A flight-research group at a public institute needs an unmanned convertible helicopter. It takes off, hovers and lands on a rotor with its wings stowed, then flies on as a fixed-wing aircraft with the rotor stopped. The group wants to measure the change between the two states in free flight and repeat it several times a day.

The aircraft flies from a narrow launch lane with a hard surface, where the crew stands close by. Two technicians prepare it. They change packs, reach the electronics and replace worn items between flights without taking the body apart. They must be able to arm it from outside, with everything closed. Flights are in daylight and dry weather, at 0 to 35 °C. The group already owns chargers and packs for one battery voltage, so the aircraft has to use it. Each airframe may be altered after a test series, so money tied up in tooling is money lost.

| Item | Target or limit |
|---|---|
| Aircraft a year | 2 |
| Payload | 0.5 kg |
| Mass without payload | aim 14 kg, limit 20 kg |
| Length in any state, rotor included | 2.4 m at most |
| Wing span | 2.2 m at most |
| Rotor diameter | 2.0 m at most |
| Width below the rotor in hover | 1.0 m at most |
| Main supply | 44.4 V nominal |
| Rated power of the lift drive | 3 kW |
| Hover time with payload | 10 min at least |
| Speed at which the wings take over | 45 m/s at most |
| Wing load | 3 g |
| Time to spread or stow the wings | 5 s at most |
| Build cost, tooling included | €30,000 each at most |

The designer's answer:

**1. What the two states ask**

I estimate 16 kg empty and 16.5 kg with payload, or 162 N. At 3 g the aircraft needs a lift of 16.5 × 9.81 × 3 = 486 N, and in cruise I put 230 N of this on each wing and the rest on the body, before the tail's download. A 1.7 m rotor at 1,550 rpm should hover on about 10 Nm, or 1.7 kW at the shafts with the tail rotor. With motor and controller losses I allow 2.1 kW from the pack. These estimates need testing.

**2. Getting the wings out of the lane**

Fixed wings break the 1.0 m limit. Wings folded upward from 120 mm off centre would be 840 mm long, but the rotor is only 471 mm above them. So they swing 85° aft, flat under the belly. This leaves 0.86 m of width.

The pivots stand 240 mm apart. About 9° before they are stowed, the wings' trailing corners all but touch. Both corners must be cut back before the first swing, and a closer pair would collide.

This puts the wings' quarter chord about 260 mm behind the mast, and in cruise the tail must press down. With payload and the wings spread, the centre of gravity lies 10 mm ahead of the mast, so moments give 162 × 0.27 / (0.89 − 0.26) = 69 N. Wing camber raises my estimate to about 80 N. The tail is therefore set 5° nose down.

**3. One drive or two**

One motor with clutches would save a motor, but during conversion rotor and propeller must be throttled separately. I give each its own.

- **Rotor:** a 3 kW, 290 Kv motor drives 17:112 teeth. It runs at 10,200 rpm, 79 % of its free speed on 44.4 V. The drive gives 16 Nm, 22 Nm peak, where hover needs 10 Nm.
- **Pusher:** a 2.6 kW motor gives 3 Nm at about 8,250 rpm.
- **Tail rotor:** bevel stages of 1:4 and 1:2 take it to 12,400 rpm. Hover needs 10 / 0.92 = 11 N; I estimate 25 N available.

The 10 mm aluminium drive tubes have bearings on the way. On rigid bearings a 0.4 m free span whirls at about 9,500 rpm, above both tubes' speeds; how far the rubber cups lower this must be worked out. Sliding couplings and rubber bearing cups let the plastic body grow and bend.

The main gear is acetal and runs dry against steel. With the tail's share, tooth stress in hover is 187 N / (18 × 1 × 0.45) = 23 MPa. At peak torque it is 48 MPa, allowed only briefly. Wear and heat at 9 m/s aren't in this sum; a bench run must set the gear's life.

**4. Holding blades that must also fold**

A 0.29 kg blade centred at 0.47 m pulls 0.29 × 162² × 0.47 = 3,600 N. With its grip I allow 3,750 N. A steel spindle links both grips, so the hub never carries this pull. Its 9 mm ends, tapped M6, see 3,750 / 35.3 = 106 MPa, and the M6 screws in them 3,750 / 20.1 = 187 MPa. Preload, fatigue from flapping and the riveted blade roots must be worked out before the rotor turns. Needle thrust bearings let the grips turn.

Blades left crosswise would drag in cruise. A worm gearmotor in each root folds its blade aft. Air load needs under 1 Nm by estimate; the motor gives 5 Nm peak. A sprung pin locks the spread blade, and another pin parks the mast. The conversion board lets the rotor start only with both blades locked and the mast pin back.

Three servos move the swashplate. Each gives 2.5 / 0.018 = 139 N, against roughly 20 N in each pitch link.

**5. Swinging both wings alike**

Two motors could leave one wing out. One gearmotor turns an 8 mm lead screw, and its crosshead pulls both 50 mm cranks through 125 mm links. Travel is 77 mm and takes 3.9 s. At 40 m/s the wings' drag asks about 6 Nm in all; the drive gives 14 Nm, 28 Nm peak. A no-back brake holds the position.

At 3 g the 3 mm 7075 spar sees about 100 MPa at its last root bolt. The hollow 20 mm pivot sees 230 × 362 / 736 = 113 MPa. Its two bearings, 39 mm apart, take about 2.1 kN each. The tail's download can raise all three by half: 150 and 170 MPa against a yield of about 500 MPa, and 3.2 kN against a static rating of about 3.7 kN.

Each aileron needs about 0.7 Nm at full throw. Its 0.9 Nm servo gives 0.9 × 16.5 / 14 = 1.06 Nm.

**6. Keeping the hover upright**

The 2.85 kg pack fills the nose and the payload sits just behind it. The centre of gravity then lies 26 mm behind the mast and 322 mm under the hub, so the aircraft hangs at 4.6°. Without payload it is 45 mm and about 8°, which uses up the cyclic's whole 8°. It must hover with the payload or a dummy of equal mass. A switch under the tray feels that weight: its plunger takes 3 N, and 0.5 kg weighs 4.9 N. After arming, the conversion board refuses the rotor's first start until the switch is pressed; later starts, in flight, don't depend on it.

Skids 140 mm apart would tip at 18°. A cross tube widens the track to 520 mm at the rear. The aircraft then tips over the line from a front skid to the tube's end, at about 35°.

**7. A body without expensive moulds**

Laminate skins would be lighter, but need durable moulds and many hours of lay-up. At two a year, the cost limit decides for ABS sheet formed over simple tools. The price is about 2 kg over the mass aim. Does the group accept that, or would it pay for moulds?

**Making**

- Body and wing skins: vacuum-formed ABS, router-trimmed. The body halves have 3° of draft.
- Hatches, formers, duct, control surfaces and tail: sintered PA12, so ribs and horns need no tools.
- Side frames, spars and root plates: laser-cut 7075. Bulkheads, tray and flat ribs: laser-cut plywood.
- Blocks, hub, grips and wing box: milled aluminium. Mast and shafts: ground.
- Blades: routed spruce. A brass bar under the nose brings the mass forward.
- Bought: motors, controllers, servos, bearings, bevel gears, tail gearbox, propeller, packs.

**Leads**

- Power runs down one side and most signals down the other, through a foam plate at the front bulkhead.
- Wing leads pass the hollow pivots, whose 10 mm bores admit a servo plug.
- A slip ring feeds the head through the mast's 9 mm bore.

**Assembly and service**

1. Build the mast tower. Support the lower bearing's inner ring while pressing in the mast; fit the slip ring afterwards.
2. Add drive plate, side frames, mid bulkhead and wing box.
3. Add front bulkhead, avionics tray, drive tubes, duct and tail rotor.
4. Fit the starboard body half and its skid, close the port half, tape the seam inside, and bolt on the port skid through the hatches.
5. Fit fairing, head, blades, tail and wings, then cross tube, propeller and battery.
6. Balance, and cycle the conversion on the bench; its life at several a day isn't shown yet.

Five port-side hatches give access to packs and electronics. The main gear, which wears, comes off only once the mast is drawn; a way to change it between flights must still be found. The arming plug and servo switch sit in an open well.

**Check against the brief**

| Target | Verdict |
|---|---|
| 2 a year | Met; the formed skins need only simple tools |
| Payload 0.5 kg | Met in mass and balance; each payload needs its own mount on the tray, which leaves it free to press the switch by its weight, and comes out with it at each pack change, since the pack slides aft over that spot |
| Mass | Aim of 14 kg missed, about 16 kg estimated before the changes below; 20 kg limit met |
| Length | Met: 2.10 m, wings stowed and one blade forward |
| Span, rotor | Met: 1.92 m and 1.70 m |
| Width in hover | Met: 0.86 m |
| 44.4 V, 3 kW | Met by the motor's rating; 16 Nm at 1,550 rpm is 2.6 kW at the rotor. The servos' 7.4 V pack is a second voltage: can the group charge it, or must a converter replace it? |
| Hover 10 min | To be tested, with little margin: 488 Wh × 0.8 / 2.1 kW = 11 min; 1 kg more in tail, nose weight and skids would leave 11 × (16.5 / 17.5)^1.5 = 10 min; a shortfall needs a larger pack |
| Wings take over by 45 m/s | To be tested; 40 m/s estimated |
| 3 g | Spar and pivot hold by the sums; the rest of the load path to be tested |
| Wing movement 5 s | Met: 3.9 s |
| 0 to 35 °C, dry | To be tested: motor, controller and gear heat at 35 °C, pack output at 0 °C |
| Cost | Not costed, which must be done before release; formed skins, printed parts and one swing motor serve it |

**Not yet fit to hover near the crew**

The model that follows has none of the three changes below. All three hold up its release, as does the crew's distance from a rotor 0.54 m off the ground, not yet set.

- The tail is small for its download. This is the layout's weakest point, and a larger tail is the first change I would make. It must come before any conversion in flight, its area worked out clear of the stall in the slowest turn, where the download exceeds 80 N. It can grow only aft and outward, since the blade tips pass close ahead, and its added weight must be balanced in the nose, or the hover runs short of cyclic.
- The tail rotor's thrust bearings run near their static rating. Feel them before each flying day and replace them when notchy. Larger ones must take their place, chosen from the blades' pull at 12,400 rpm; they need wider grips.
- The skids have no stroke and the stowed wing tips are about 60 mm up, so landings must be level. But at the hover's 4.6° the tips, 930 mm behind the cross tube's ends, drop 930 × tan 4.6° = 75 mm and touch first. The skids must be taller and sprung, sized by drop tests, with a wider track against tipping.

**Trade-offs I accept, and one still open**
- Ailerons stay neutral while stowed, or they meet the belly.
- The propeller shaft's bearings and the middle mast bearing take pressing force through their balls. Check them for notches after assembly. This one stays open: a tool must press both rings at once, or the seats become slide fits with retaining compound.
- The body is not sealed against rain.

design.py (build123d, millimetres) builds the pieces and their assembly, and ends with product, the parts list, where each made piece names the folder of its shop programs. Part 1 of 5:

FILE: design.py
import math
from bisect import bisect
from functools import cache
from itertools import accumulate

from build123d import *

# Convertible helicopter: the nose points to -y, the port wing to +x, and the mast stands on the z axis.

PITCH = {2: 0.4, 2.5: 0.45, 3: 0.5, 4: 0.7, 5: 0.8, 6: 1, 8: 1.25}
CLEAR = {2: 2.4, 2.5: 2.9, 3: 3.4, 4: 4.5, 5: 5.5, 6: 6.4}
HEAD = {2: 3.8, 2.5: 4.5, 3: 5.5, 4: 7, 5: 8.5, 6: 10}
LEAD_IN = 0.4
MILL_R = 3.2  # inside corners of milled pieces
BOND, RETAINED = 0.15, 0.04  # glue line; play of a round seat that takes retaining compound
PRESS, BEARING_PRESS = 0.03, 0.01  # how much a seat is bored under size; a bearing's is N7
SKIRT = 12  # how far a room runs on past the rim of its skin
TAPPING, TAPPING_PILOT, TAPPING_CLEAR = 2.9, 2.3, 3.2
# bearings: bore, outside, width
B_SHAFT, B_MAST, B_PIVOT, B_SWASH, B_SPIDER, B_SCREW, B_SPINDLE = (10, 19, 5), (15, 28, 7), (20, 37, 9), (30, 42, 7), (10, 15, 4), (5, 11, 5), (9, 17, 5)

# station y, half width, keel, crown, height of the widest line, fullness above and below it
HULL = [
    (-835, 0, 142, 142, 142, 2, 2),
    (-825, 34, 111, 168, 142, 2, 2),
    (-795, 60, 88, 193, 143, 2, 2),
    (-735, 87, 70, 231, 144, 2, 2.1),
    (-640, 117, 52, 283, 147, 2, 2.2),
    (-500, 152, 31, 334, 150, 2, 2.4),
    (-350, 176, 18, 362, 150, 2.1, 2.7),
    (-200, 187, 15, 375, 150, 2.1, 2.9),
    (-60, 191, 24, 382, 150, 2.1, 3.2),
    (20, 192, 46, 384, 150, 2.1, 4),
    (70, 192, 83, 385, 150, 2.1, 4.6),
    (125, 192, 95, 386, 150, 2.1, 5),
    (250, 191, 95, 388, 150, 2.1, 5),
    (400, 179, 95, 392, 152, 2.1, 5),
    (520, 143, 95, 395, 164, 2.4, 4.6),
    (640, 96, 96, 399, 189, 2.6, 3.9),
    (760, 66, 97, 405, 214, 2.9, 3.2),
    (880, 55, 99, 409, 231, 3, 2.9),
    (1000, 45, 111, 402, 246, 3, 2.7),
    (1070, 29, 156, 393, 276, 2.8, 2.6),
    (1112, 11, 255, 386, 320, 2.6, 2.5),
]
NOSE_Y, NOSE_Z = HULL[0][0], HULL[0][2]
HULL_SHEET, HULL_WALL, HULL_DRAFT = 1.8, 1.38, 3
FIN_END_Y = 1102  # the fin's edge stays open as the outlet for warm air
MAST_NOTCH = [(-56, 410), (-56, 374), (35, 375), (134, 381), (134, 410)]  # y, z; under the fairing
FIN_NOTCH = [(1088, 410), (1088, 356), (1120, 356), (1120, 410)]  # round the propeller's housing
NOTCH_R = 6.5
VENT_AT, VENT_SIZE, VENT_R = (773, 197), (20, 30), 9  # the small opening in the starboard side
# a hatch for each bay, in the port side: middle (y, z), size, number of air slots
HATCHES = {"Battery": ((-612, 150), (216, 104), 0), "Avionics": ((-373, 190), (182, 120), 7), "Drive": ((-70, 218), (216, 140), 9), "Wing box": ((340, 200), (224, 130), 0), "Tail": ((706, 272), (112, 100), 0)}
HATCH_R, HATCH_LAND, HATCH_LEDGE, HATCH_GAP, HATCH_INSET, AIR_SLOT, AIR_PITCH = 22, 8, 12, 0.8, 6.5, (4, 60), 12
WELL_AT, WELL_SIZE, WELL_R, WELL_FLOOR, WELL_WALL = (-530, 240), (64, 30), 7, 96, 1.5  # open, in the port side, for the arming plug and the servo switch
ARMING_Y, ARMING_SIZE, SWITCH_Y, SWITCH_D, WELL_BEHIND = -542, (28, 14), -511, 12, 22
TAPE_W, TAPE_T = 25, 0.3  # glass tape inside the seam
ANTENNA_Y, ANTENNA_LEAN, ANTENNA_HOLE, PITOT_D, PITOT_L = -647, 20, 4, 4, 52
SPINE_SCREW_Y, TAIL_SCREW_Y = (212, 372), (866, 950)
# mast fairing: height, reach ahead of the mast, reach behind it, half width
FAIRING = [(352, 150, 250, 90), (366, 128, 230, 80), (378, 104, 203, 71), (392, 86, 171, 63), (415, 70, 124, 54), (440, 58, 78, 47)]
FAIRING_WALL = 1.3
GUARD_Y, GUARD_Z, GUARD_T = 52, 397, 1.5  # a deck in the fairing covers the pusher's motor
DUCT_Y, DUCT_R, DUCT_WALL = 920, 104, 1
DUCT_HOLE = DUCT_R + DUCT_WALL + BOND

# ---- bulkheads, tray and skids
NOSE_FORMER_Y, FRONT_BULKHEAD_Y, MID_BULKHEAD_Y, WING_FORMER_Y, FIN_FORMER_Y = -785, -254, 67, 478, 790
PLY, FORMER_WEB, FORMER_RIM, FORMER_WALL = 4, 2, 10, 1.2
TRAY_Y, TRAY_Z, TRAY_TAB, TRAY_HALF = NOSE_FORMER_Y + FORMER_WEB, 104, 30, [(63, -746), (100, -450)]
TRAY_TOP = TRAY_Z + PLY
RAIL_X, RAIL_DEPTH = 30, 24
# where each lead passes the front bulkhead: x, z, diameter
LOOM = {
    **{f"rotor phase {k}": (72 + 8 * k, 130, 5) for k in range(3)}, **{f"pusher phase {k}": (112 + 8 * k, 130, 4.5) for k in range(3)}, "rotor sensors": (80, 143, 2.2),
    "index pin": (-76, 160, 3), "slip ring": (-68, 176, 3.5), "swing motor": (-25, 156, 4),
    "spread switch": (-8, 152, 2.2), "stowed switch": (4, 152, 2.2), "mast encoder": (-72, 196, 2.2), "tail servo": (-90, 178, 2.2),
    "swash servo 1": (-80, 188, 2.2), "swash servo 2": (16, 190, 2.2), "swash servo 3": (74, 188, 2.2),
    "port aileron": (104, 156, 2.2), "starboard aileron": (-104, 156, 2.2), "port ruddervator": (96, 170, 2.2), "starboard ruddervator": (-96, 170, 2.2),
}
LOOM_AT, LOOM_SIZE, LOOM_T = (11, 161), (254, 90), 3
PLUG_WAY = 10  # a hole that passes a servo's plug
FRAME_X, FRAME_T, FRAME_LOW, FRAME_TOP, FRAME_TAB = 45, 1.5, 159, 326, (170, 205)
SKID_X, SKID_D, SKID_WALL, SKID_BEND, SKID_HOLE, SKID_TOP, SKID_BOLT = 70, 10, 1, 25, 16, (52, 152), 4.2
SOCKET = (20, 30, 22)  # square, height, depth of its hole
TEE_NUT = (5.3, 15, 1)  # barrel, flange and its thickness
# a cross tube under the wings widens the track to 520: diameter, height, half span, half of its straight middle, angle and radius of its bends
OUTRIGGER_D, OUTRIGGER_Z, OUTRIGGER_X, OUTRIGGER_KNEE, OUTRIGGER_ANGLE, OUTRIGGER_BEND, CROSSING_GAP = 12, 37, 260, 180, 45, 30, 2

# ---- mast tower
MAST_D, MAST_BORE, MAST_Z = 15, 9, (177, 518)
MAST_FIT = MAST_D + 0.03
BLOCK_T, LOWER_Z, MIDDLE_Z, UPPER_Z = 10, 176, 273, 345
MIDDLE_SIDE_Y, SLIP_BOLT, BLOCK_ARM, BLOCK_BOLT, DOWEL_D = (-25, 25), 18, 16, 10, 4
GEAR_SCREW_Z, CROWN_SCREW_Z, HUB_SCREW_Z, MAST_FLAT, MAST_SCREW_FIT = 214.5, 226, 506, 11.5, 4.2
SOLENOID_D, LATCH_D, LATCH_STROKE, PLUNGER_HEAD = 19, 6, 5, (10, 3, 3.5)  # its head: diameter, length, the wall before it
INDEX_X, INDEX_L, INDEX_BOLT, INDEX_FLANGE = -26, 20, 14, 3
DOWEL_SEAT, DOWEL_FIT, LATCH_FIT, INDEX_FIT, SLEEVE_FIT = DOWEL_D - 0.02, DOWEL_D + 0.02, LATCH_D + 0.07, LATCH_D + 0.1, MAST_D + 0.2
SWASH_INPUTS = (90, 210, 330)
SERVO_R, SERVO_ARM, SERVO_Z = 20, 18, 324
POST_T, POST_AT, POST_W, POST_BOLT = 8, 20.5, 30, 11.5
SERVO_HOLES = [(x, y) for x in (-14, 34) for y in (-5, 5)]  # standard servo, 48 x 10
STAY_Y, FOLLOWER_FACE = -44, 2.2  # pivot of the scissor that keeps the fixed ring from turning; a scissor's arm lies beside its link

# ---- transmission: one motor turns the mast by spur gears 112:17, and bevel gears take the tail's drive off it at 1:4; the pusher has a motor of its own
PUSHER_Z, LAY_Z = 370, 248
GEAR_MODULE, GEAR_TEETH, MOTOR_TEETH, BACKLASH = 1, 112, 17, 0.1
GEAR_Z, GEAR_FACE, GEAR_WEB, GEAR_RECESS, GEAR_PILOT, GEAR_BOLT, GEAR_LIGHTS = 192, 18, 5, 100, 26, 21, (6, 22, 37.5)  # count, diameter, radius
GEAR_FLANGE, GEAR_HUB_TOP, INNER_RING_D = (64, 5), 219, 19
MOTOR_Y, MOTOR_STEP = -GEAR_MODULE * (GEAR_TEETH + MOTOR_TEETH) / 2, 5
MOTOR_D, PUSHER_MOTOR_D, MOTOR_L, MOTOR_BOLT, MOTOR_PILOT, MOTOR_SHAFT, SHAFT_FLAT = 56, 50, 62, 15, 20, 8, 0.5
MOTOR_SHAFT_L, SHAFT_FLAT_L, PINION_HUB = 37, 12, (15, 7)
MODULE, PINION_TEETH, CROWN_TEETH, BEVEL_FACE, CROWN_RECESS = 1.25, 16, 64, 10, 12
PLATE_T, PLATE_SIDE_Z, PLATE_TIE = 8, 318, (27, 334)
PLATE_Y = MID_BULKHEAD_Y - PLATE_T
PINION_PIN_Y, PINION_SEAT_Y, PINION_HOUSING_Y, HOUSING_FLANGE, HOUSING_BOLT = 47, 53, (54, 82), (40, 3), 16
COUPLING_D, COUPLING_L, COUPLING_HUB, COUPLING_Y = 16, 46, 16, (PINION_HOUSING_Y[1] + 3, MID_BULKHEAD_Y + MOTOR_L + 1)  # tail, pusher
TUBE_D, TUBE_WALL, TUBE_SOCKET, SPIGOT_L, CROSS_PIN = 10, 1.1, 8, 20, 3
TUBE_GROUND, SPIGOT_D = TUBE_D - 0.05, TUBE_SOCKET - 0.04
TUBE_Y = [y + COUPLING_L - SPIGOT_L for y in COUPLING_Y]
PUSHER_TUBE_END, TAIL_TUBE_END = 1034, 895
CUP_D, CUP_L, HOUSING_BORE = 24, 8, 17
PROP_HOUSING_Y, PROP_Y, PROP_HUB, PROP_R, PROP_AZIMUTH = (1040, 1106), 1112, 14, 203, 2
STRUT_D, STRUT_Y, GEARBOX_HALF, TAIL_RATIO = 22, (786, 909), 11, 2

# ---- rotor head
HUB_Z, AZIMUTH, ROTOR_R, FOLD_R = 535, 24, 850, 100
HUB_HALF, BARREL_D, HUB_FOOT, HOOP_TOP, HOOP_W, HOOP_T = 26, 28, 500, 585, 32, 6
DAMPER_D, DAMPER_L = 16, 8
GRIP_X, GRIP_WALL, GRIP_SLOT_X, GRIP_END, GRIP_GAP, GRIP_FLAT = 28, (33, 48), 78, 112, 18, 13
BOLT_FLAT_X, ARM_FLAT_X = FOLD_R - 12, GRIP_WALL[1] + 2
SPINDLE_HALF, THRUST_W, GRIP_BORE = 59.5, 5.5, 13.5
SPINDLE_STEP, SPINDLE_CONE, SPINDLE_EDGE = GRIP_WALL[1] - 1, 2, 0.2  # a shallow cone leads down to the seat of the needle thrust bearing and the outer ball bearing
ARM_SCREW_X, ARM_T, PITCH_ARM = (37, 44), 8, 30
SWASH_Z, SWASH_TILT, SWASH_R, SWASH_DROP = 400, 8, 38, 11
SNAP_RING, SNAP_GROOVE, KEEPER_R, KEEPER = (29, 33.7, 1.5), 1.6, 24, (2.7, 8, 0.8)  # they hold the swashplate's bearing both ways
BALL_D, BALL_NECK, BALL_HALF = 6, 3.8, 4.5
PITCH_LINK, SERVO_LINK = 133.4, 69
FOLLOWER_Z, FOLLOWER_H, FOLLOWER_R, FOLLOWER_ARM, FOLLOWER_LINK, FOLLOWER_T = 458, 20, 19, 22, 46, 3
BLADE_NOSE, BLADE_TAIL, BLADE_CORE, CHEEK_T, BLADE_ROOT_R = 20, -58, 13.6, 2, 17
BLADE_THICK = [(80, 24, 0), (190, 24, 0), (235, 16, -1.2), (290, 11.4, -2), (330, 11.4, -2)]  # radius, depth of the symmetric section before it is faced, height of its chord
BLADE_TAPER, CHEEK_END = (120, 172), 190
RIVET_D, RIVETS = 4, [(x, y) for x in (62, 80) for y in (-6, 6)]  # from the fold bolt, through both root plates and the wood
NOSE_BAR, NOSE_BAR_X, NOSE_BAR_AT = 4, (290, 835), (14.5, -3.6)  # brass, under the nose: it brings the section's centre of mass to 27 % of the chord
FOLD_CASE, FOLD_HUB, FOLD_LEAD = (-24, 47, 20), 12, 34  # from, to, width; inside the blade root
LOCK_X, LOCK_L, LOCK_SCREW_X, LOCK_DEPTH = 81.5, 13, 73, 4  # a sprung pin in each grip locks the spread blade

# ---- wings
WING_Z, WING_ROOT, WING_TIP, WING_SHEET, WING_WALL = 64, 92, 960, 0.8, 0.75
WING_UP, WING_DOWN = 0.066, 0.03  # of the chord
# span station, leading edge, trailing edge, share of the section's depth
WING = [(70, 93, 532, 1), (900, 284, 476, 1), (920, 289, 471, 0.96), (940, 297, 446, 0.88), (953, 311, 408, 0.76), (WING_TIP, 345, 357, 0.5)]
AILERON_X, HINGE_Y, AILERON_R, AILERON_Z, AILERON_CUT, END_GAP, BAY_R = (230, 885), 412, (10, 5.6), (3.9, 2.2), 403, 0.5, 2.1
AILERON_HORN_X, AILERON_HORN, AILERON_ROD = 445, 16.5, 67
COVER_AT, COVER_SIZE, COVER_LAP, COVER_EAR = (430, 340), (80, 76), 6, (16, 14)  # an ear at each front corner
HORN_SLOT = (AILERON_HORN_X - 4, AILERON_HORN_X + 4, 328, 362)  # in the lower skin
SPAR_FROM, SPAR_SWEEP, SPAR_L, SPAR_T, SPAR_BOLTS = (100, 240), 6.5, 800, 3, (10, 45, 80)
FITTING_Z, RIB_T, WEB_Y, WEB_T = (-4.4, 11), 7, 397, 3
RIB_PLY, NOSE_RIB_X, BAY_RIB_X, NOSE_BEAD = 2, (260, 460, 660), (330, 550, 660, 770), 5.5
HINGE_PIN, SURFACE_WALL, SURFACE_END, TONGUE, LUG_T = (2, 16), 0.8, 12, 8, 3
HORN_R, WIRE_D, WIRE_HOLE, WIRE_STEP, WIRE_BEND, WIRE_TAIL = 14, 1.6, 1.75, 3.5, 2.4, 6

# ---- wing swing
PIVOT_X, PIVOT_Y, SWING = 120, 412, 85
PIVOT_Z, FLANGE_T, DRUM_D, DRUM_PILOT, ROOT_BOLT, BELLY_HOLE = (107, 175), 8, 44, 24, 16, 50
PIVOT_BORE, DRUM_BORE, CRANK_BORE, KEYWAY = PLUG_WAY, 20, B_PIVOT[0] + 0.02, B_PIVOT[0] / 2 + 2.8
BOX_GAP, BOX_RING, BOX_BAR = (130, 150), 14, (24, 8)
BOX_BOLTS = [(x, PIVOT_Y + y) for x in (-14, 14) for y in (-6, 6)]
CRANK_R, CRANK_ANGLE, CRANK_Z, CRANK_ARM_T, SWING_LINK, LINK_T, CROSS_X = 50, 102.5, (131, 149), 8, 125, 4, 30
KEY = (6, 16, 3.5)  # DIN 6885: width, length, depth in the shaft
SCREW_Z, ROD_X, ROD_D, CROSS_T, NUT_FLANGE, LEAD = 140, 17, 6, 15, 3, 8
SADDLE_T, SADDLE_SIDE, SWING_BLOCK_T, SWING_BLOCK_SIDE, GEARMOTOR_BOLT, GEARMOTOR_SINK = 12, 22, 14, (167, 183), 12, 6

# ---- V-tail: x runs along the hinge, y aft of it
TAIL_APEX, DIHEDRAL, HINGE_SWEEP = (0, 950, 408), 30, 5
TAIL_SETTING = 5  # nose down, since the tail presses down in cruise
TAIL = [(0, -99, 58, 17), (452, -43, 21, 6.6), (458, -37, 18, 3.6)]  # station, leading edge, trailing edge, thickness
TAIL_ROOT, RUDDER_END, RUDDER_DROOP = 48, 400, 24
TAIL_ROD, TAIL_DOWEL, TAIL_LEAD_Y, TAIL_LEAD_HOLE = (-62, 8, 120), (-22, 4, 40), -42, (12, 906)  # y, diameter, length
TAIL_SOCKET, RUDDER_HORN_X, RUDDER_HORN, RUDDER_ROD, SADDLE_TOP = 20, 104, 16, 42, 424
SADDLE_HOLLOWS = [(873, 943, 11), (957, 996, 14)]  # from, to, half width
STUB_ROOMS, STUB_WALL = [(-87, -68.5, 20, 49), (-55.5, -26, 12, 49), (-18, -3.5, 14, 49), (3.5, 34, 9, 46)], 1.2  # from, to along the chord; from, to along the hinge

# ---- tail rotor, in the duct
TAIL_HUB_X, TAIL_SHAFT, TAIL_TIP, TAIL_CHORD, TAIL_CRANK, TAIL_BOLT = 34, 6, 100, 30, 9.5, 28.5
TAIL_BIAS = 7  # the blades' pitch with the servo at its middle
TAIL_GRIP_X, TAIL_THRUST_X, TAIL_SLOT_X, TAIL_GRIP_END, TAIL_GRIP_D, TAIL_FLAT, TAIL_BLADE_ROOT = 9.2, 15, 23.5, 34, 14, 6, 4.5
SLEEVE_L, SLEEVE_SPIGOT, RING_D = 11, 8, 20
RING_X, BELL_Z, BELL_ARMS, TAIL_PUSHROD = 17.5, 17, (22, 20), 113

# ---- avionics on the tray: x, y and size
# the battery fills the nose: with the payload, the centre of gravity lies 26 mm behind the mast in hover, and 10 mm ahead of it with the wings spread
BATTERY, PAYLOAD_Y = ((0, -682), (110, 176, 72)), -565
# under the tray, so that the battery can slide over it: body, plunger and length; its lead comes up ahead of the conversion board
PAYLOAD_SWITCH, PAYLOAD_SWITCH_X, PAYLOAD_LEAD_Y = (14, 8, 20), -14, -358
SERVO_PACK = ((-52, -484), (36, 72, 20))
RADIO = ((0, -480), (32, 50, 12))
PUSHER_CONTROLLER = ((62, -495), (36, 60, 22))
POWER_CUT = ((62, -430), (36, 50, 24))
FUSE = ((33, -420), (12, 30, 16))
AUTOPILOT = ((0, -405), (50, 66, 20))
CONVERTER = ((-62, -390), (42, 60, 18))
CONTROLLER = ((72, -325), (46, 86, 28))
BOARD_AT, BOARD_SIZE, BOARD_R, BOARD_T, BOARD_INSET, BOARD_LIFT = (-35, -305), (110, 76), 3, 1.6, 4.5, 12
BOARD_HOLES = [(x * (BOARD_SIZE[0] / 2 - BOARD_INSET), y * (BOARD_SIZE[1] / 2 - BOARD_INSET)) for x in (-1, 1) for y in (-1, 1)]
BOARD_PLUGS = {
    "supply": (-32, -30), "mast encoder": (8, -31), "payload switch": (19, -31), "autopilot": (30, -31), "index pin": (-39, 31),
    "slip ring": (-15.5, 31), "swing motor": (10, 31), "spread switch": (27, 31), "stowed switch": (39, 31),
}
TRAY_LIGHTS = [
    (BOARD_AT, (86, 56)), (BATTERY[0], (50, 50)), ((0, -612), (50, 30)), ((72, -325), (24, 56)), ((0, -405), (26, 42)), ((-62, -390), (22, 40)), ((62, -430), (18, 30)),
    ((-52, -484), (18, 50)), ((62, -495), (18, 40)), ((-57, -565), (30, 70)), ((57, -565), (30, 70)),
]
STRAP_W, STRAP_T, STRAP_Y = 25, 1.5, [BATTERY[0][1] + y for y in (-42, 42)]

X, Y, Z = Vector(1, 0, 0), Vector(0, 1, 0), Vector(0, 0, 1)
SIDES = (1, -1)  # port, starboard
CUT = Mode.SUBTRACT


# ---------------------------------------------------------------- modelling aids
def smooth(xs, rows, x):
    """The row at x, on curves that pass through the given rows and never overshoot them."""
    k = min(max(bisect(xs, x) - 1, 0), len(xs) - 2)

    def rate(i, j):
        return (rows[i + 1][j] - rows[i][j]) / (xs[i + 1] - xs[i])

    def slope(i, j):
        if i in (0, len(xs) - 1):
            return rate(min(i, len(xs) - 2), j)
        p, q, a, b = rate(i - 1, j), rate(i, j), xs[i] - xs[i - 1], xs[i + 1] - xs[i]
        return 3 * (a + b) / ((2 * b + a) / p + (b + 2 * a) / q) if p * q > 0 else 0

    h = xs[k + 1] - xs[k]
    t = (x - xs[k]) / h
    return [(1 + 2 * t) * (1 - t) ** 2 * rows[k][j] + t * (1 - t) ** 2 * h * slope(k, j) + t * t * (3 - 2 * t) * rows[k + 1][j] + t * t * (t - 1) * h * slope(k + 1, j) for j in range(len(rows[k]))]


def evenly(points, count):
    """So many points at even steps along a fine chain of points."""
    run = [0, *accumulate(math.dist(a, b) for a, b in zip(points, points[1:]))]
    spots = [(min(bisect(run, s := run[-1] * k / (count - 1)) - 1, len(run) - 2), s) for k in range(count)]
    return [tuple(a + (b - a) * (s - run[i]) / (run[i + 1] - run[i]) for a, b in zip(points[i], points[i + 1])) for i, s in spots]


def unit(v):
    size = math.hypot(*v)
    return tuple(a / size for a in v)


def fair(points):
    """A spline through points, at even steps of its parameter."""
    ends = [(Vector(a) * -3 + Vector(b) * 4 - Vector(c)) * way / 2 for (a, b, c), way in ((points[:3], 1), (points[:-4:-1], -1))]
    return Edge.make_spline([Vector(p) for p in points], ends, parameters=list(range(len(points))), scale=False)


def closed(points, *corners):
    """A spline through points, shut by straight lines through the corners."""
    back = [points[-1], *corners, points[0]]
    return Wire([fair(points), *(Edge.make_line(a, b) for a, b in zip(back, back[1:]))])


def sunk(curve, at, depth):
    """The section curve(at) of a lofted face, moved in by depth along the face's normals."""
    here, before, after = curve(at), curve(at - 0.02), curve(at + 0.02)
    moved = []
    for k, (p, a, b) in enumerate(zip(here, before, after)):
        u = [j - i for i, j in zip(here[max(k - 1, 0)], here[min(k + 1, len(here) - 1)])]
        v = [j - i for i, j in zip(a, b)]
        normal = unit((u[1] * v[2] - u[2] * v[1], u[2] * v[0] - u[0] * v[2], u[0] * v[1] - u[1] * v[0]))
        moved.append(tuple(i + depth * n for i, n in zip(p, normal)))
    return moved


def hull_row(y):
    return smooth([math.sqrt(r[0] - NOSE_Y) for r in HULL], [r[1:] for r in HULL], math.sqrt(y - NOSE_Y))


@cache
def hull_curve(y):
    """The port half of the section at y, from keel to crown."""
    half, keel, crown, mid, above, below = hull_row(y)
    fine = []
    for k in range(-120, 121):
        high, n = (crown - mid, above) if k > 0 else (mid - keel, below)
        c, s = math.cos(k * math.pi / 240), math.sin(k * math.pi / 240)
        r = (abs(c) ** n + abs(s) ** n) ** (-1 / n)
        fine.append((half * r * c, y, mid + (high - half * r * c * math.tan(math.radians(HULL_DRAFT))) * r * s))
    return evenly(fine, 37)


@cache
def hull_stations():
    """Where the loft's sections stand: closer together where the outline turns."""
    ys = [NOSE_Y + 0.2 + (HULL[-1][0] - NOSE_Y - 0.3) * (k / 600) ** 2 for k in range(601)]
    return [p[0] for p in evenly([(y, 1.8 * hull_row(y)[0], 1.8 * hull_row(y)[1]) for y in ys], 72)]


@cache
def hull(depth=0.0):
    """The port half of the fuselage; with depth, the room so far under its face, which runs on past the centre plane."""
    stations, sections = hull_stations(), []
    for y in stations:
        points = sunk(hull_curve, y, depth) if depth else hull_curve(y)
        if y in (stations[0], stations[-1]):
            points = [(p[0], y + (depth if y < NOSE_Y + 1 else 0), p[2]) for p in points]
        lean = SKIRT * math.tan(math.radians(HULL_DRAFT))
        skirt = [(-SKIRT, points[-1][1], points[-1][2] + lean), (-SKIRT, points[0][1], points[0][2] - lean)]
        sections.append(closed(points, *(skirt if depth else [])))
    return Solid.make_loft(sections)


def hull_line(y, depth):
    """The port half of the flat section at y, so far under the face."""
    points = sunk(hull_curve, y, depth)
    again = {k: sunk(hull_curve, y + k, depth) for k in (-1, 1)}
    return [tuple(p[i] - (p[1] - y) * (b[i] - a[i]) / (b[1] - a[1]) for i in range(3)) for p, a, b in zip(points, again[-1], again[1])]


def hull_ring(y, depth):
    """The whole section at y, so far under the face."""
    port = hull_line(y, depth)
    port = [(0, y, port[0][2]), *((p[0], y, p[2]) for p in port[1:-1]), (0, y, port[-1][2])]
    return Wire([fair(port), fair([(-x, y, z) for x, y, z in port[::-1]])])


@cache
def inside(y0, y1, depth):
    """The fuselage between two stations, so far under its face."""
    count = max(round((y1 - y0) / 22), 2)
    return Solid.make_loft([hull_ring(y0 + (y1 - y0) * k / count, depth) for k in range(count + 1)])


def crown(y):
    return hull_row(y)[2]


def polar(r, angle):
    return r * math.cos(math.radians(angle)), r * math.sin(math.radians(angle))


def stand(at, way=(0, 0, 1), x=None):
    """The place at a point, with its z along way."""
    return Plane(origin=at, x_dir=x, z_dir=way).location


def spot(place, *at):
    return (place * Pos(*at)).position


def heading(place, way):
    return spot(place, *way) - place.position


def across(v):
    return Vector(-v.X, v.Y, v.Z)


def twin(place):
    """The starboard place of a piece that is symmetric about its own xz plane."""
    return stand(across(place.position), across(heading(place, Z)), across(heading(place, X)))


def opposite(place):
    """The starboard place of the mirrored piece."""
    return stand(across(place.position), across(heading(place, Z)), -across(heading(place, X)))


def swing(place, radius, point, length, near=0):
    """The angle about place's z at which a crank of that radius lies one link's length from the point."""
    p = (place.inverse() * Pos(point)).position
    spread = math.degrees(math.acos((p.length**2 + radius**2 - length**2) / (2 * radius * math.hypot(p.X, p.Y))))
    return min(((math.degrees(math.atan2(p.Y, p.X)) + s * spread - near + 180) % 360 - 180 for s in SIDES), key=abs) + near


def rod(d, at, way, length, mode=Mode.ADD):
    with Locations(stand(at, way)):
        Cylinder(d / 2, length, align=(Align.CENTER, Align.CENTER, Align.MIN), mode=mode)


def block(x0, x1, y0, y1, z0, z1, mode=Mode.ADD):
    with Locations((min(x0, x1), min(y0, y1), min(z0, z1))):
        Box(abs(x1 - x0), abs(y1 - y0), abs(z1 - z0), align=Align.MIN, mode=mode)


def bore(d, at, way, depth):
    rod(d, at, way, depth, CUT)


def seat(d, at, way, depth):
    """A bore with a lead-in."""
    bore(d, at, way, depth)
    with Locations(stand(at, way)):
        Cone(d / 2 + LEAD_IN, d / 2, LEAD_IN, align=(Align.CENTER, Align.CENTER, Align.MIN), mode=CUT)


def wire_hole(at, way):
    """Through a horn 2 thick, about its middle; both mouths are eased, so that a Z-bend threads in."""
    for side in SIDES:
        seat(WIRE_HOLE, Vector(at) - way * side, way * side, 2)


def tapped(d, at, way, depth):
    """A blind thread, with its core drilled on."""
    bore(d, at, way, depth)
    bore(round(d - PITCH[d], 2), at, way, depth + 2 * PITCH[d])


def outline(points, radius=0, plane=Plane.XY, hollow=None):
    """A polygon with round corners; hollow is the radius of those that point inward."""
    area = sum(a[0] * b[1] - a[1] * b[0] for a, b in zip(points, [*points[1:], points[0]]))
    points = points if area > 0 else points[::-1]
    inward = [p for a, p, b in zip([points[-1], *points], points, [*points[1:], points[0]]) if (p[0] - a[0]) * (b[1] - p[1]) < (p[1] - a[1]) * (b[0] - p[0])]
    with BuildSketch(plane) as sketch:
        Polygon(*points, align=None)
        for corners, r in ((inward, radius if hollow is None else hollow), ([p for p in points if p not in inward], radius)):
            if corners and r:
                fillet([v for v in sketch.vertices() if any(math.dist((v.X, v.Y), p) < 1e-4 for p in corners)], r)
    return sketch.sketch


def pane(at, size, radius, plane=Plane.XY):
    with BuildSketch(plane) as sketch:
        with Locations(at):
            RectangleRounded(*size, radius)
    return sketch.sketch


def lever(length, r0, r1, plane=Plane.XY):
    """Two round ends, joined by their tangents."""
    lean = math.degrees(math.acos((r0 - r1) / length))
    (a, b), (c, d) = polar(r0, lean), polar(r1, lean)
    with BuildSketch(plane) as sketch:
        with BuildLine():
            ThreePointArc((a, b), (-r0, 0), (a, -b))
            Line((a, -b), (length + c, -d))
            ThreePointArc((length + c, -d), (length + r1, 0), (length + c, d))
            Line((length + c, d), (a, b))
        make_face()
    return sketch.sketch


def both_sides(points):
    return [*points, *((-x, y) for x, y in points[::-1])]


def steps(first, *rows):
    """One side of a turned piece as (radius, z): from z = first, each row a diameter and where it ends."""
    return [p for start, (d, end) in zip([first, *(r[1] for r in rows)], rows) for p in ((d / 2, start), (d / 2, end))]


def turned(outer, inner=None, broken=LEAD_IN):
    """The half section of a turned piece, its outside corners broken."""
    points = [*outer, *(inner or [(0, outer[0][1]), (0, outer[-1][1])])[::-1]]
    out = []
    for a, p, b in zip([points[-1], *points], points, [*points[1:], points[0]]):
        convex = (p[0] - a[0]) * (b[1] - p[1]) - (p[1] - a[1]) * (b[0] - p[0]) > 0
        if convex and p[0] and min(math.dist(a, p), math.dist(b, p)) > 2.2 * broken > 0:
            out += [tuple(i + (j - i) * broken / math.dist(p, q) for i, j in zip(p, q)) for q in (a, b)]
        else:
            out.append(p)
    return out


def lathe(section):
    revolve(outline(section, 0, Plane.XZ), Axis.Z)


def foil(s):
    """Half the thickness of a wing section at the share s of its chord, 1 at its deepest."""
    return (0.2969 * math.sqrt(s) - 0.126 * s - 0.3516 * s**2 + 0.2843 * s**3 - 0.1036 * s**4) / 0.1


def chordwise(count, s0=0.0, s1=1.0):
    """Shares of the chord, close together at the nose."""
    return [(math.sqrt(s0) + (math.sqrt(s1) - math.sqrt(s0)) * k / (count - 1)) ** 2 for k in range(count)]


def wedge(x, y, z, radius, tail, edge=1.0):
    """The section of a control surface: a round nose about (y, z), and two straight flanks to a blunt edge at tail."""
    lean = math.degrees(math.acos(radius / math.hypot(tail, edge / 2)) + math.atan2(edge / 2, tail))
    a, b = polar(radius, lean)
    points = [(x, y + a, z - b), (x, y + tail, z - edge / 2), (x, y + tail, z + edge / 2), (x, y + a, z + b)]
    return Wire([*(Edge.make_line(p, q) for p, q in zip(points, points[1:])), Edge.make_three_point_arc(points[-1], (x, y - radius, z), points[0])])


def starboard(make):
    """The mirrored piece."""
    with BuildPart() as piece:
        add(make().mirror(Plane.YZ))
    return piece.part


# ---------------------------------------------------------------- fuselage
HULL_IN = HULL_WALL + BOND
CRANK_PINS = [Vector(PIVOT_X, PIVOT_Y) + Vector(*polar(CRANK_R, CRANK_ANGLE + a)) for a in (0, SWING)]
CROSS_Y = [p.Y - math.sqrt(SWING_LINK**2 - (p.X - CROSS_X) ** 2) for p in CRANK_PINS]  # wings spread, wings stowed
CENTRE_BLOCK_Y, SWING_BLOCK_Y = CROSS_Y[0] + CROSS_T / 2 + NUT_FLANGE, CROSS_Y[1] - CROSS_T / 2
SKID_Y = (FRONT_BULKHEAD_Y + PLY + SOCKET[0] / 2, SWING_BLOCK_Y - SWING_BLOCK_T / 2)
SKID_BOLT_Z = [z - SOCKET[2] / 2 for z in SKID_TOP]
ANTENNA = stand((0, ANTENNA_Y, crown(ANTENNA_Y)), (0, *polar(1, 90 + ANTENNA_LEAN)), X)
# drilled in each half: diameter, mouth, way in, depth
SHELL_HOLES = [
    (BELLY_HOLE, (PIVOT_X, PIVOT_Y, 95), (0, 0, 1), 20),
    (SKID_HOLE, (SKID_X, SKID_Y[0], 12), (0, 0, 1), 20),
    (SKID_HOLE, (SKID_X, SKID_Y[1], 90), (0, 0, 1), 20),
    (PITOT_D + 0.2, (0, NOSE_Y - 1, NOSE_Z), (0, 1, 0), 6),
    (ANTENNA_HOLE + 0.2, tuple(spot(ANTENNA, 0, 0, 2)), tuple(-heading(ANTENNA, Z)), 7),
    (PLUG_WAY, (*TAIL_LEAD_HOLE, 410), (0, 0, -1), 12),
    *((TAPPING_CLEAR, (0, y, crown(y) + 1), (0, 0, -1), 5) for y in SPINE_SCREW_Y + TAIL_SCREW_Y),
]


@cache
def half_shell():
    with BuildPart() as shell:
        add(hull())
        block(BOND / 2, 200, NOSE_Y - 1, FIN_END_Y, 0, 420, Mode.INTERSECT)
        add(hull(HULL_WALL), mode=CUT)
        with BuildPart(mode=CUT):
            rod(2 * DUCT_HOLE, (-5, DUCT_Y, LAY_Z), X, 100)
            for notch in (MAST_NOTCH, FIN_NOTCH):
                extrude(outline(notch, NOTCH_R, Plane.YZ.offset(-5)), 100)
            for d, at, way, depth in SHELL_HOLES:
                rod(d, at, way, depth)
    return shell.part


def make_port_shell():
    with BuildPart() as shell:
        add(half_shell())
        for bay in HATCHES:
            extrude(hatch_outline(bay), 200, mode=CUT)
        extrude(well_outline(), 200, mode=CUT)
    return shell.part


def make_starboard_shell():
    with BuildPart() as shell:
        add(half_shell().mirror(Plane.YZ))
        extrude(pane(VENT_AT, VENT_SIZE, VENT_R, Plane.YZ), -200, mode=CUT)
    return shell.part


def hatch_outline(bay, grow=0.0):
    at, size, _ = HATCHES[bay]
    return pane(at, [v + 2 * grow for v in size], HATCH_R + grow, Plane.YZ)


def bay_room(bay, depth):
    (y, _), (long, _), _ = HATCHES[bay]
    return inside(y - long / 2 - HATCH_LAND - 4, y + long / 2 + HATCH_LAND + 4, depth)


@cache
def hatch_screws(bay):
    """Four places on the face, each with the face's normal as z."""
    (y, z), (long, high), _ = HATCHES[bay]
    rays = [Axis((250, y + s * (long / 2 - HATCH_INSET), z + t * (high / 2 - HATCH_R)), -X) for s in SIDES for t in SIDES]
    return [stand(*max(bay_room(bay, 0).find_intersection_points(ray), key=lambda hit: hit[0].X)) for ray in rays]


def hatch_layer(bay, grow, outer, inner):
    """A layer of the port side, between two depths, over a hatch's outline grown by so much."""
    with BuildPart() as layer:
        extrude(hatch_outline(bay, grow), 200)
        add(bay_room(bay, outer), mode=Mode.INTERSECT)
        add(bay_room(bay, inner), mode=CUT)
    return layer.part


def hatch(bay):
    (y, z), _, slots = HATCHES[bay]
    with BuildPart() as lid:
        add(hatch_layer(bay, -HATCH_GAP, 0, HULL_IN - 0.05))
        for k in range(slots):
            extrude(pane((y + (k - (slots - 1) / 2) * AIR_PITCH, z), AIR_SLOT, 1.5, Plane.YZ), 200, mode=CUT)
        for screw in hatch_screws(bay):
            bore(CLEAR[3], spot(screw, 0, 0, 1), -heading(screw, Z), 4)
    return lid.part


def hatch_frame(bay):
    with BuildPart() as frame:
        add(hatch_layer(bay, HATCH_LAND, HULL_IN, HULL_IN + 1.8))
        extrude(hatch_outline(bay, -HATCH_LEDGE), 200, mode=CUT)
        for screw in hatch_screws(bay):
            rod(8, spot(screw, 0, 0, -HULL_IN - 1), -heading(screw, Z), 4.5)
            bore(4, screw.position, -heading(screw, Z), 12)
    return frame.part


def make_battery_hatch():
    return hatch("Battery")


def make_battery_hatch_frame():
    return hatch_frame("Battery")


def make_avionics_hatch():
    return hatch("Avionics")


def make_avionics_hatch_frame():
    return hatch_frame("Avionics")


def make_drive_hatch():
    return hatch("Drive")


def make_drive_hatch_frame():
    return hatch_frame("Drive")


def make_wing_box_hatch():
    return hatch("Wing box")


def make_wing_box_hatch_frame():
    return hatch_frame("Wing box")


def make_tail_hatch():
    return hatch("Tail")


def make_tail_hatch_frame():
    return hatch_frame("Tail")


def well_outline(grow=0.0, x=0):
    return pane(WELL_AT, [v + 2 * grow for v in WELL_SIZE], WELL_R + grow, Plane.YZ.offset(x))


def make_arming_well():
    """Its flange is bonded inside the skin."""
    ends = [WELL_AT[0] + side * (WELL_SIZE[0] / 2 + HATCH_LAND + 4) for side in (-1, 1)]
    with BuildPart() as flange:
        extrude(well_outline(HATCH_LAND), 200)
        add(inside(*ends, HULL_IN + WELL_WALL), mode=CUT)
    with BuildPart() as well:
        extrude(well_outline(WELL_WALL, WELL_FLOOR - 2), 100)
        add(flange.part)
        add(inside(*ends, HULL_IN), mode=Mode.INTERSECT)
        extrude(well_outline(0, WELL_FLOOR), 100, mode=CUT)
        extrude(pane((ARMING_Y, WELL_AT[1]), [v + 2 * BOND for v in ARMING_SIZE], 2, Plane.YZ.offset(WELL_FLOOR)), -2, mode=CUT)
        bore(SWITCH_D + 2 * BOND, (WELL_FLOOR, SWITCH_Y, WELL_AT[1]), -X, 2)
    return well.part


def make_seam_tape(y0, y1, side):
    """Laid wet over the inside of the seam through a hatch: along the crown (1) or the keel (-1)."""
    y0, y1 = y0 + 2, y1 - 2
    with BuildPart() as tape:
        block(-TAPE_W / 2, TAPE_W / 2, y0, y1, NOSE_Z, NOSE_Z + side * 300)
        add(inside(y0 - 1, y1 + 1, HULL_IN), mode=Mode.INTERSECT)
        add(inside(y0 - 1, y1 + 1, HULL_IN + TAPE_T), mode=CUT)
    return tape.part


def fairing_section(z, wall):
    ahead, behind, half = smooth([r[0] for r in FAIRING], [r[1:] for r in FAIRING], min(z, FAIRING[-1][0]))
    ahead, behind, half = ahead - 1.3 * wall, behind - 2.2 * wall, half - 1.1 * wall
    points = [(half * s, -((ahead + behind) / 2 * c - (behind - ahead) / 2 * c * c), z) for c, s in (polar(1, a) for a in range(0, 360, 15))]
    return Wire([Edge.make_spline([Vector(p) for p in points], periodic=True, parameters=list(range(len(points) + 1)))])


def make_fairing():
    foot, top = FAIRING[0][0], FAIRING[-1][0]
    with BuildPart() as room:
        add(Solid.make_loft([fairing_section(z, FAIRING_WALL) for z in range(foot - 1, top + 2, 10)]))
        block(-100, 100, GUARD_Y, 260, GUARD_Z, GUARD_Z + GUARD_T, CUT)
    with BuildPart() as fairing:
        add(Solid.make_loft([fairing_section(z, 0) for z in range(foot, top + 1, 11)]))
        add(room.part, mode=CUT)
        add(inside(-FAIRING[0][1] - 10, FAIRING[0][2] + 10, -BOND), mode=CUT)
    return fairing.part


def make_duct():
    with BuildPart() as duct:
        rod(2 * (DUCT_R + DUCT_WALL), (-80, DUCT_Y, LAY_Z), X, 160)
        bore(2 * DUCT_R, (-80, DUCT_Y, LAY_Z), X, 160)
        add(inside(DUCT_Y - DUCT_R - 12, DUCT_Y + DUCT_R + 12, 0), mode=Mode.INTERSECT)
        strut_way(DUCT_Y - DUCT_R - 10)
    return duct.part


def strut_way(y):
    """The hole for the tail rotor's strut, with a notch for the pitch rod over it."""
    bore(STRUT_D + 0.2, (0, y, LAY_Z), Y, 25)
    bore(12, (RING_X - BELL_ARMS[1], y, LAY_Z + BELL_Z - WIRE_STEP / 2), Y, 25)


def frame_slots(y, inner=FRAME_X - 0.1):
    for side in SIDES:
        block(side * inner, side * (FRAME_X + FRAME_T + 0.1), y - 1, y + 10, FRAME_TAB[0] - 0.1, FRAME_TAB[1] + 0.1, CUT)


def tray_slot(y):
    block(-TRAY_TAB - 0.1, TRAY_TAB + 0.1, y - 1, y + 20, TRAY_Z - 0.1, TRAY_TOP + 0.1, CUT)


def window(points, y, radius=10):
    extrude(outline(points, radius, Plane.XZ.offset(-y + 1)), -20, mode=CUT)


def windows(points, y, radius=10):
    for side in SIDES:
        window([(side * x, z) for x, z in points], y, radius)


def make_front_bulkhead():
    y = FRONT_BULKHEAD_Y
    with BuildPart() as bulkhead:
        extrude(Face(hull_ring(y, HULL_IN)), PLY, Y)
        window(both_sides([(48, 352), (116, 304), (150, 222)]), y)
        window(both_sides([(30, 208), (30, 122)]), y)
        windows([(62, 208), (152, 208), (160, 122), (62, 122)], y)
        window(both_sides([(48, 90), (48, 40)]), y)
        windows([(92, 90), (150, 90), (125, 58), (92, 48)], y, 8)
        frame_slots(y, FRAME_X - 3)
        for side in SIDES:
            bore(TEE_NUT[0] - 0.1, (side * SKID_X, y, SKID_BOLT_Z[0]), Y, PLY)
        tray_slot(y)
    return bulkhead.part


def make_mid_bulkhead():
    """Screwed to the drive plate, it holds the mast tower sideways."""
    y = MID_BULKHEAD_Y
    with BuildPart() as bulkhead:
        extrude(Face(hull_ring(y + PLY, HULL_IN + 0.05)), PLY, -Y)
        window(both_sides([(FRAME_X + FRAME_T + 0.1, FRAME_TOP + 1), (FRAME_X + FRAME_T + 0.1, 104)]), y, 0.5)
        windows([(62, 350), (128, 298), (162, 225), (172, 118), (62, 106)], y)
        bore(PUSHER_MOTOR_D + 6, (0, y, PUSHER_Z), Y, PLY)
        for side in SIDES:
            bore(CLEAR[4], (side * PLATE_TIE[0], y, PLATE_TIE[1]), Y, PLY)
    return bulkhead.part


def cup_boss(y, z):
    rod(CUP_D + 5, (0, y, z), Y, CUP_L)
    bore(CUP_D + 0.2, (0, y, z), Y, CUP_L)


def hollow_former(y, web_y, ribs=()):
    """A web with a rim that lies against the shell; ribs: the middle and size of each."""
    with BuildPart() as room:
        add(inside(y - 1, y + FORMER_RIM + 1, HULL_IN + FORMER_WALL))
        block(-200, 200, web_y, web_y + FORMER_WEB, 0, 450, CUT)
        for (x, z), (wide, high) in ribs:
            block(x - wide / 2, x + wide / 2, web_y, web_y + CUP_L - 1, z - high / 2, z + high / 2, CUT)
    with BuildPart() as former:
        add(inside(y, y + FORMER_RIM, HULL_IN))
        add(room.part, mode=CUT)
    return former.part


def make_nose_former():
    y = NOSE_FORMER_Y
    with BuildPart() as former:
        add(hollow_former(y, y))
        windows([(9, 190), (28, 183), (52, 155), (52, 118), (9, 118)], y, 6)
        rod(PITOT_D + 5, (0, TRAY_Y, NOSE_Z), -Y, FORMER_RIM)
        bore(PITOT_D + 0.15, (0, TRAY_Y, NOSE_Z), -Y, FORMER_RIM)
        tray_slot(y)
    return former.part


def make_wing_former():
    y = WING_FORMER_Y
    with BuildPart() as former:
        add(hollow_former(y, y, [((0, 216), (400, FORMER_WALL)), ((0, 316), (FORMER_WALL, 200)), *(((side * 54, 150), (FORMER_WALL, 132)) for side in SIDES)]))
        windows([(19, 352), (42, 364), (78, 344), (116, 297), (141, 223), (19, 223)], y)
        windows([(59, 210), (143, 210), (143, 135), (124, 117), (59, 111)], y)
        window(both_sides([(35, 210), (35, 109)]), y)
        for z in (LAY_Z, PUSHER_Z):
            cup_boss(y, z)
        frame_slots(y)
    return former.part


def make_fin_former():
    y = FIN_FORMER_Y
    with BuildPart() as former:
        add(hollow_former(y, y))
        window(both_sides([(20, 118), (44, 160), (44, 222)]), y)
        window(both_sides([(36, 350), (42, 316)]), y, 8)
        cup_boss(y, PUSHER_Z)
        rod(STRUT_D + 6, (0, y, LAY_Z), Y, 16)
        strut_way(y - 1)
        for side in SIDES:
            bore(PLUG_WAY, (side * CUP_D, y - 1, PUSHER_Z), Y, 10)
    return former.part


def make_spine_batten():
    """It laps the seam over the wing box."""
    y0, y1 = MAST_NOTCH[-1][0] + 6, WING_FORMER_Y - 2
    with BuildPart() as batten:
        block(-10, 10, y0, y1, PUSHER_Z, 400)
        add(inside(y0 - 2, y1 + 2, HULL_IN + FORMER_WALL), mode=CUT)
        for y in SPINE_SCREW_Y:
            rod(8, (0, y, PUSHER_Z + TUBE_D - 2), Z, 20)
            bore(TAPPING_PILOT, (0, y, 400), -Z, 30)
        add(inside(y0 - 2, y1 + 2, HULL_IN), mode=Mode.INTERSECT)
    return batten.part


def make_antenna_pad():
    with BuildPart() as pad:
        rod(24, spot(ANTENNA, 0, 0, -7), heading(ANTENNA, Z), 7)
        add(inside(ANTENNA_Y - 24, ANTENNA_Y + 24, HULL_IN), mode=Mode.INTERSECT)
        bore(ANTENNA_HOLE + 0.15, spot(ANTENNA, 0, 0, -7), heading(ANTENNA, Z), 7)
    return pad.part


def make_fin_post():
    y0, (y1, y2) = TAIL_SCREW_Y[0] - 10, (PROP_HOUSING_Y[0], 1078)
    with BuildPart() as post:
        block(-4.5, 4.5, y0, y2, PUSHER_Z + 20, 420)
        rod(CUP_D + 5, (0, y1, PUSHER_Z), Y, y2 - y1)
        block(-4.5, 4.5, y1, y2, PUSHER_Z, 420)
        add(inside(y0 - 2, y2 + 2, HULL_IN), mode=Mode.INTERSECT)
        bore(CUP_D + 0.2, (0, y1, PUSHER_Z), Y, y2 - y1)
        for y in TAIL_SCREW_Y:
            bore(TAPPING_PILOT, (0, y, 420), -Z, 40)
    return post.part


def make_tray():
    y0, y1 = TRAY_Y, FRONT_BULKHEAD_Y
    with BuildPart() as tray:
        extrude(outline(both_sides([(TRAY_TAB, NOSE_FORMER_Y), (TRAY_TAB, y0), (TRAY_TAB + 8, y0), *TRAY_HALF, (TRAY_HALF[-1][0], y1), (TRAY_TAB, y1), (TRAY_TAB, y1 + PLY)])), PLY)
        for side in SIDES:
            for y in STRAP_Y:
                extrude(pane((side * (BATTERY[1][0] / 2 + 1), y), (5, STRAP_W + 4), 1), PLY, mode=CUT)
        for x, y in BOARD_HOLES:
            bore(CLEAR[3], (BOARD_AT[0] + x, BOARD_AT[1] + y, 0), Z, PLY)
        bore(PAYLOAD_SWITCH[1] + 2 * BOND, (PAYLOAD_SWITCH_X, PAYLOAD_Y, 0), Z, PLY)
        bore(PLUG_WAY, (PAYLOAD_SWITCH_X, PAYLOAD_LEAD_Y, 0), Z, PLY)
        for at, size in TRAY_LIGHTS:
            extrude(pane(at, size, 8), PLY, mode=CUT)
    return tray.part


def make_tray_rail():
    """On edge under the tray, notched for the battery's straps."""
    y0, y1 = TRAY_Y, FRONT_BULKHEAD_Y
    with BuildPart() as rail:
        extrude(outline([(y0, 0), (y0, -RAIL_DEPTH / 4), (y0 + 80, -RAIL_DEPTH), (y1 - 120, -RAIL_DEPTH), (y1, -RAIL_DEPTH / 2), (y1, 0)], 0, Plane.YZ), PLY)
        for y in STRAP_Y:
            extrude(pane((y, 0), (STRAP_W + 4, 2 * STRAP_T + 2), 1, Plane.YZ), PLY, mode=CUT)
    return rail.part

def make_loom_plate():
    """Foam, which stretches over the plugs and keeps each lead off the bulkhead's edges."""
    with BuildPart() as plate:
        extrude(pane(LOOM_AT, LOOM_SIZE, 8, Plane.XZ), LOOM_T)
        for x, z, d in LOOM.values():
            bore(d + 0.8, (x, 0, z), -Y, LOOM_T)
    return plate.part


def make_skid_socket():
    side, high, deep = SOCKET
    with BuildPart() as socket:
        block(-side / 2, side / 2, -side / 2, side / 2, -deep, high - deep)
        seat(SKID_D + 0.2, (0, 0, -deep), Z, deep)
        bore(CLEAR[4], (0, -side / 2, -deep / 2), Y, side)
    return socket.part


def skid_path():
    return [(0, SKID_Y[0], SKID_TOP[0]), (0, SKID_Y[0], SKID_D / 2), (0, SKID_Y[1], SKID_D / 2), (0, SKID_Y[1], SKID_TOP[1])]


def bent_tube(path, d, radius):
    with BuildPart() as tube:
        with BuildLine():
            FilletPolyline(*path, radius=radius)
        with BuildSketch(Plane(path[0], z_dir=Vector(path[1]) - Vector(path[0]))):
            Circle(d / 2)
            Circle(d / 2 - SKID_WALL, mode=CUT)
        sweep()
    return tube.part


SKID_DRILLED = [*zip(SKID_Y, SKID_BOLT_Z), (SKID_Y[1], OUTRIGGER_Z)]
OUTRIGGER_Y = SKID_Y[1] + SKID_D / 2 + CROSSING_GAP + OUTRIGGER_D / 2


def make_skid():
    with BuildPart() as skid:
        add(bent_tube(skid_path(), SKID_D, SKID_BEND))
        for y, z in SKID_DRILLED:
            bore(SKID_BOLT, (0, y - SKID_D / 2, z), Y, SKID_D)
    return skid.part


def outrigger_path():
    """Its ends drop to the floor, and as far aft."""
    drop = OUTRIGGER_Z - OUTRIGGER_D / 2
    heel = OUTRIGGER_KNEE + math.hypot(drop, drop) / math.tan(math.radians(OUTRIGGER_ANGLE))
    port = [(OUTRIGGER_KNEE, 0, 0), (heel, drop, -drop), (OUTRIGGER_X, drop, -drop)]
    return [*((-x, y, z) for x, y, z in port[::-1]), *port]


def make_outrigger():
    with BuildPart() as tube:
        add(bent_tube(outrigger_path(), OUTRIGGER_D, OUTRIGGER_BEND))
        for side in SIDES:
            bore(SKID_BOLT, (side * SKID_X, -OUTRIGGER_D / 2, 0), Y, OUTRIGGER_D)
    return tube.part


# ---------------------------------------------------------------- wings
DIP = 0.3  # how far a skin's face dips under the chord plane at its rim


def wing_row(x):
    if x <= WING[1][0]:
        return [a + (b - a) * (x - WING[0][0]) / (WING[1][0] - WING[0][0]) for a, b in zip(WING[0][1:], WING[1][1:])]
    rows = [(880, *wing_row(880)), *WING[1:]]
    return smooth([-math.sqrt(WING_TIP - r[0]) for r in rows], [r[1:] for r in rows], -math.sqrt(WING_TIP - x))


def wing_height(x, y, share):
    """How far the inside of a skin lies from the chord plane."""
    nose, tail, depth = wing_row(x)
    return share * depth * (tail - nose) * foil((y - nose) / (tail - nose)) - WING_WALL - DIP


@cache
def wing_dome(share, grow=0.0):
    """The room under one skin; with grow, all up to the skin's outside."""

    def curve(x):
        nose, tail, depth = wing_row(x)
        return [(x, nose + (tail - nose) * s, share * depth * (tail - nose) * foil(s) - WING_WALL - DIP) for s in chordwise(21)]

    stations = [*range(WING[0][0], 820, 74), 845, 870, 888, 902, 914, 925, 935, 943, 949, 953.5, 956.5, 958.5, 959.7]
    sections = []
    for x in stations:
        points = sunk(curve, x, -grow) if grow else curve(x)
        if x in (stations[0], stations[-1]):
            points = [(x + grow, p[1], p[2]) for p in points]
        drop = SKIRT / 2 if grow else SKIRT
        sections.append(closed(points, (points[-1][0], points[-1][1] + drop / 4, -drop), (points[0][0], points[0][1] - drop / 12, -drop)))
    return Solid.make_loft(sections)


AILERON_BAY = [(AILERON_X[0] - END_GAP, AILERON_CUT), (AILERON_X[1] + END_GAP, AILERON_CUT), (AILERON_X[1] + END_GAP, 560), (AILERON_X[0] - END_GAP, 560)]
ROOT_HOLE = DRUM_D + 2


def cover_opening():
    return pane(COVER_AT, [v - 2 * COVER_LAP for v in COVER_SIZE], 5)


def horn_slot():
    x0, x1, y0, y1 = HORN_SLOT
    return pane(((x0 + x1) / 2, (y0 + y1) / 2), (x1 - x0, y1 - y0), 3)


def wing_skin(share):
    with BuildPart() as skin:
        add(wing_dome(share, WING_WALL))
        block(WING_ROOT, 1000, 0, 600, 0, 60, Mode.INTERSECT)
        add(wing_dome(share), mode=CUT)
        extrude(outline(AILERON_BAY, BAY_R, Plane.XY.offset(-1)), 60, mode=CUT)
        bore(ROOT_HOLE, (PIVOT_X, PIVOT_Y, -1), Z, 60)
    return skin.part


@cache
def make_port_upper_skin():
    with BuildPart() as skin:
        add(wing_skin(WING_UP))
        extrude(cover_opening(), 60, mode=CUT)
    return skin.part


@cache
def make_port_lower_skin():
    with BuildPart() as skin:
        add(wing_skin(WING_DOWN).mirror(Plane.XY))
        extrude(horn_slot(), -60, mode=CUT)
    return skin.part


def wing_slice(x0, x1, fore, aft, low, high):
    """What lies between two stations, two lines y(x) and two heights z(x, y)."""
    sections = []
    for x in (x0, x1):
        nose, tail, _ = wing_row(x)
        ys = [nose + (tail - nose) * s for s in chordwise(13, *((line(x) - nose) / (tail - nose) for line in (fore, aft)))]
        top, bottom = [(x, y, high(x, y)) for y in ys], [(x, y, low(x, y)) for y in ys[::-1]]
        sections.append(Wire([fair(top), Edge.make_line(top[-1], bottom[0]), fair(bottom), Edge.make_line(bottom[-1], top[0])]))
    return Solid.make_loft(sections, ruled=True)


def wing_floor(x, y):
    return BOND - wing_height(x, y, WING_DOWN)


def wing_roof(x, y):
    return wing_height(x, y, WING_UP) - BOND


def chord_line(s):
    return lambda x: wing_row(x)[0] + s * (wing_row(x)[1] - wing_row(x)[0])


def behind_spar(x):
    return SPAR_FROM[1] + (x - SPAR_FROM[0]) * math.tan(math.radians(SPAR_SWEEP)) + BOND


SPAR = Pos(*SPAR_FROM) * Rot(0, 0, SPAR_SWEEP)  # x along its rear face
SPAR_BOLT_Z = sum(FITTING_Z) / 2
AILERON_ENDS = [Vector(x, HINGE_Y, z) for x, z in zip(AILERON_X, AILERON_Z)]
AILERON_AXIS = (AILERON_ENDS[1] - AILERON_ENDS[0]).normalized()
AILERON_L = (AILERON_ENDS[1] - AILERON_ENDS[0]).length
MIDDLE_HINGE = AILERON_L / 2 - 22
AILERON_CHORD = [wing_row(x)[1] - 3 - HINGE_Y for x in AILERON_X]
AILERON_DROOP = math.degrees(math.atan2(AILERON_Z[0], AILERON_CHORD[0]))
AILERON_HINGE = Plane(AILERON_ENDS[0], AILERON_AXIS, AILERON_AXIS.cross(Y)).location
AILERON_SERVO = AILERON_HINGE * stand((AILERON_HORN_X - AILERON_X[0], -AILERON_ROD, HORN_R - AILERON_HORN), X, Y)


@cache
def make_port_root_rib():
    with BuildPart() as rib:
        add(wing_slice(WING_ROOT, WING_ROOT + 2, chord_line(0.006), chord_line(0.86), wing_floor, wing_roof))
    return rib.part


def hinge_rib(x0, x1):
    with BuildPart() as rib:
        add(wing_slice(x0, x1, behind_spar, chord_line(0.86), wing_floor, wing_roof))
        bore(HINGE_PIN[0] + 0.3, spot(AILERON_HINGE, -20, 0, 0), AILERON_AXIS, AILERON_L + 40)
        bore(min(PLUG_WAY, round(wing_roof(x0, 375))), (x0 - 1, 375, wing_roof(x0, 375) / 4), X, x1 - x0 + 2)
    return rib.part


@cache
def make_port_inner_rib():
    with BuildPart() as rib:
        add(hinge_rib(AILERON_X[0] - END_GAP - RIB_T, AILERON_X[0] - END_GAP))
        block(0, AILERON_X[0] - END_GAP - RIB_PLY, 0, WEB_Y, -20, 40, CUT)
        for y in (285, 315, 345):
            bore(20, (AILERON_X[0] - 20, y, 6), X, 30)
    return rib.part


@cache
def make_port_outer_rib():
    with BuildPart() as rib:
        add(hinge_rib(AILERON_X[1] + END_GAP, AILERON_X[1] + END_GAP + RIB_T))
    return rib.part


def servo_pocket(place, way, reach=0):
    """Room for a slim servo, open toward way (its own y)."""
    with Locations(place * Pos(8, way * 10, -23 + reach / 2)):
        Box(30.3, 30.3, 35.3 + reach, mode=CUT)


@cache
def make_port_servo_rib():
    x1 = AILERON_HORN_X - 8
    with BuildPart() as rib:
        add(wing_slice(x1 - 14, x1, behind_spar, lambda x: WEB_Y - BOND, wing_floor, wing_roof))
        servo_pocket(AILERON_SERVO, 1)
        for y0, y1 in ((0, 333), (374, WEB_Y)):
            block(0, x1 - 3, y0, y1, -20, 40, CUT)
        for y in (296, 320):
            bore(18, (x1 - 20, y, 5.5), X, 30)
    return rib.part
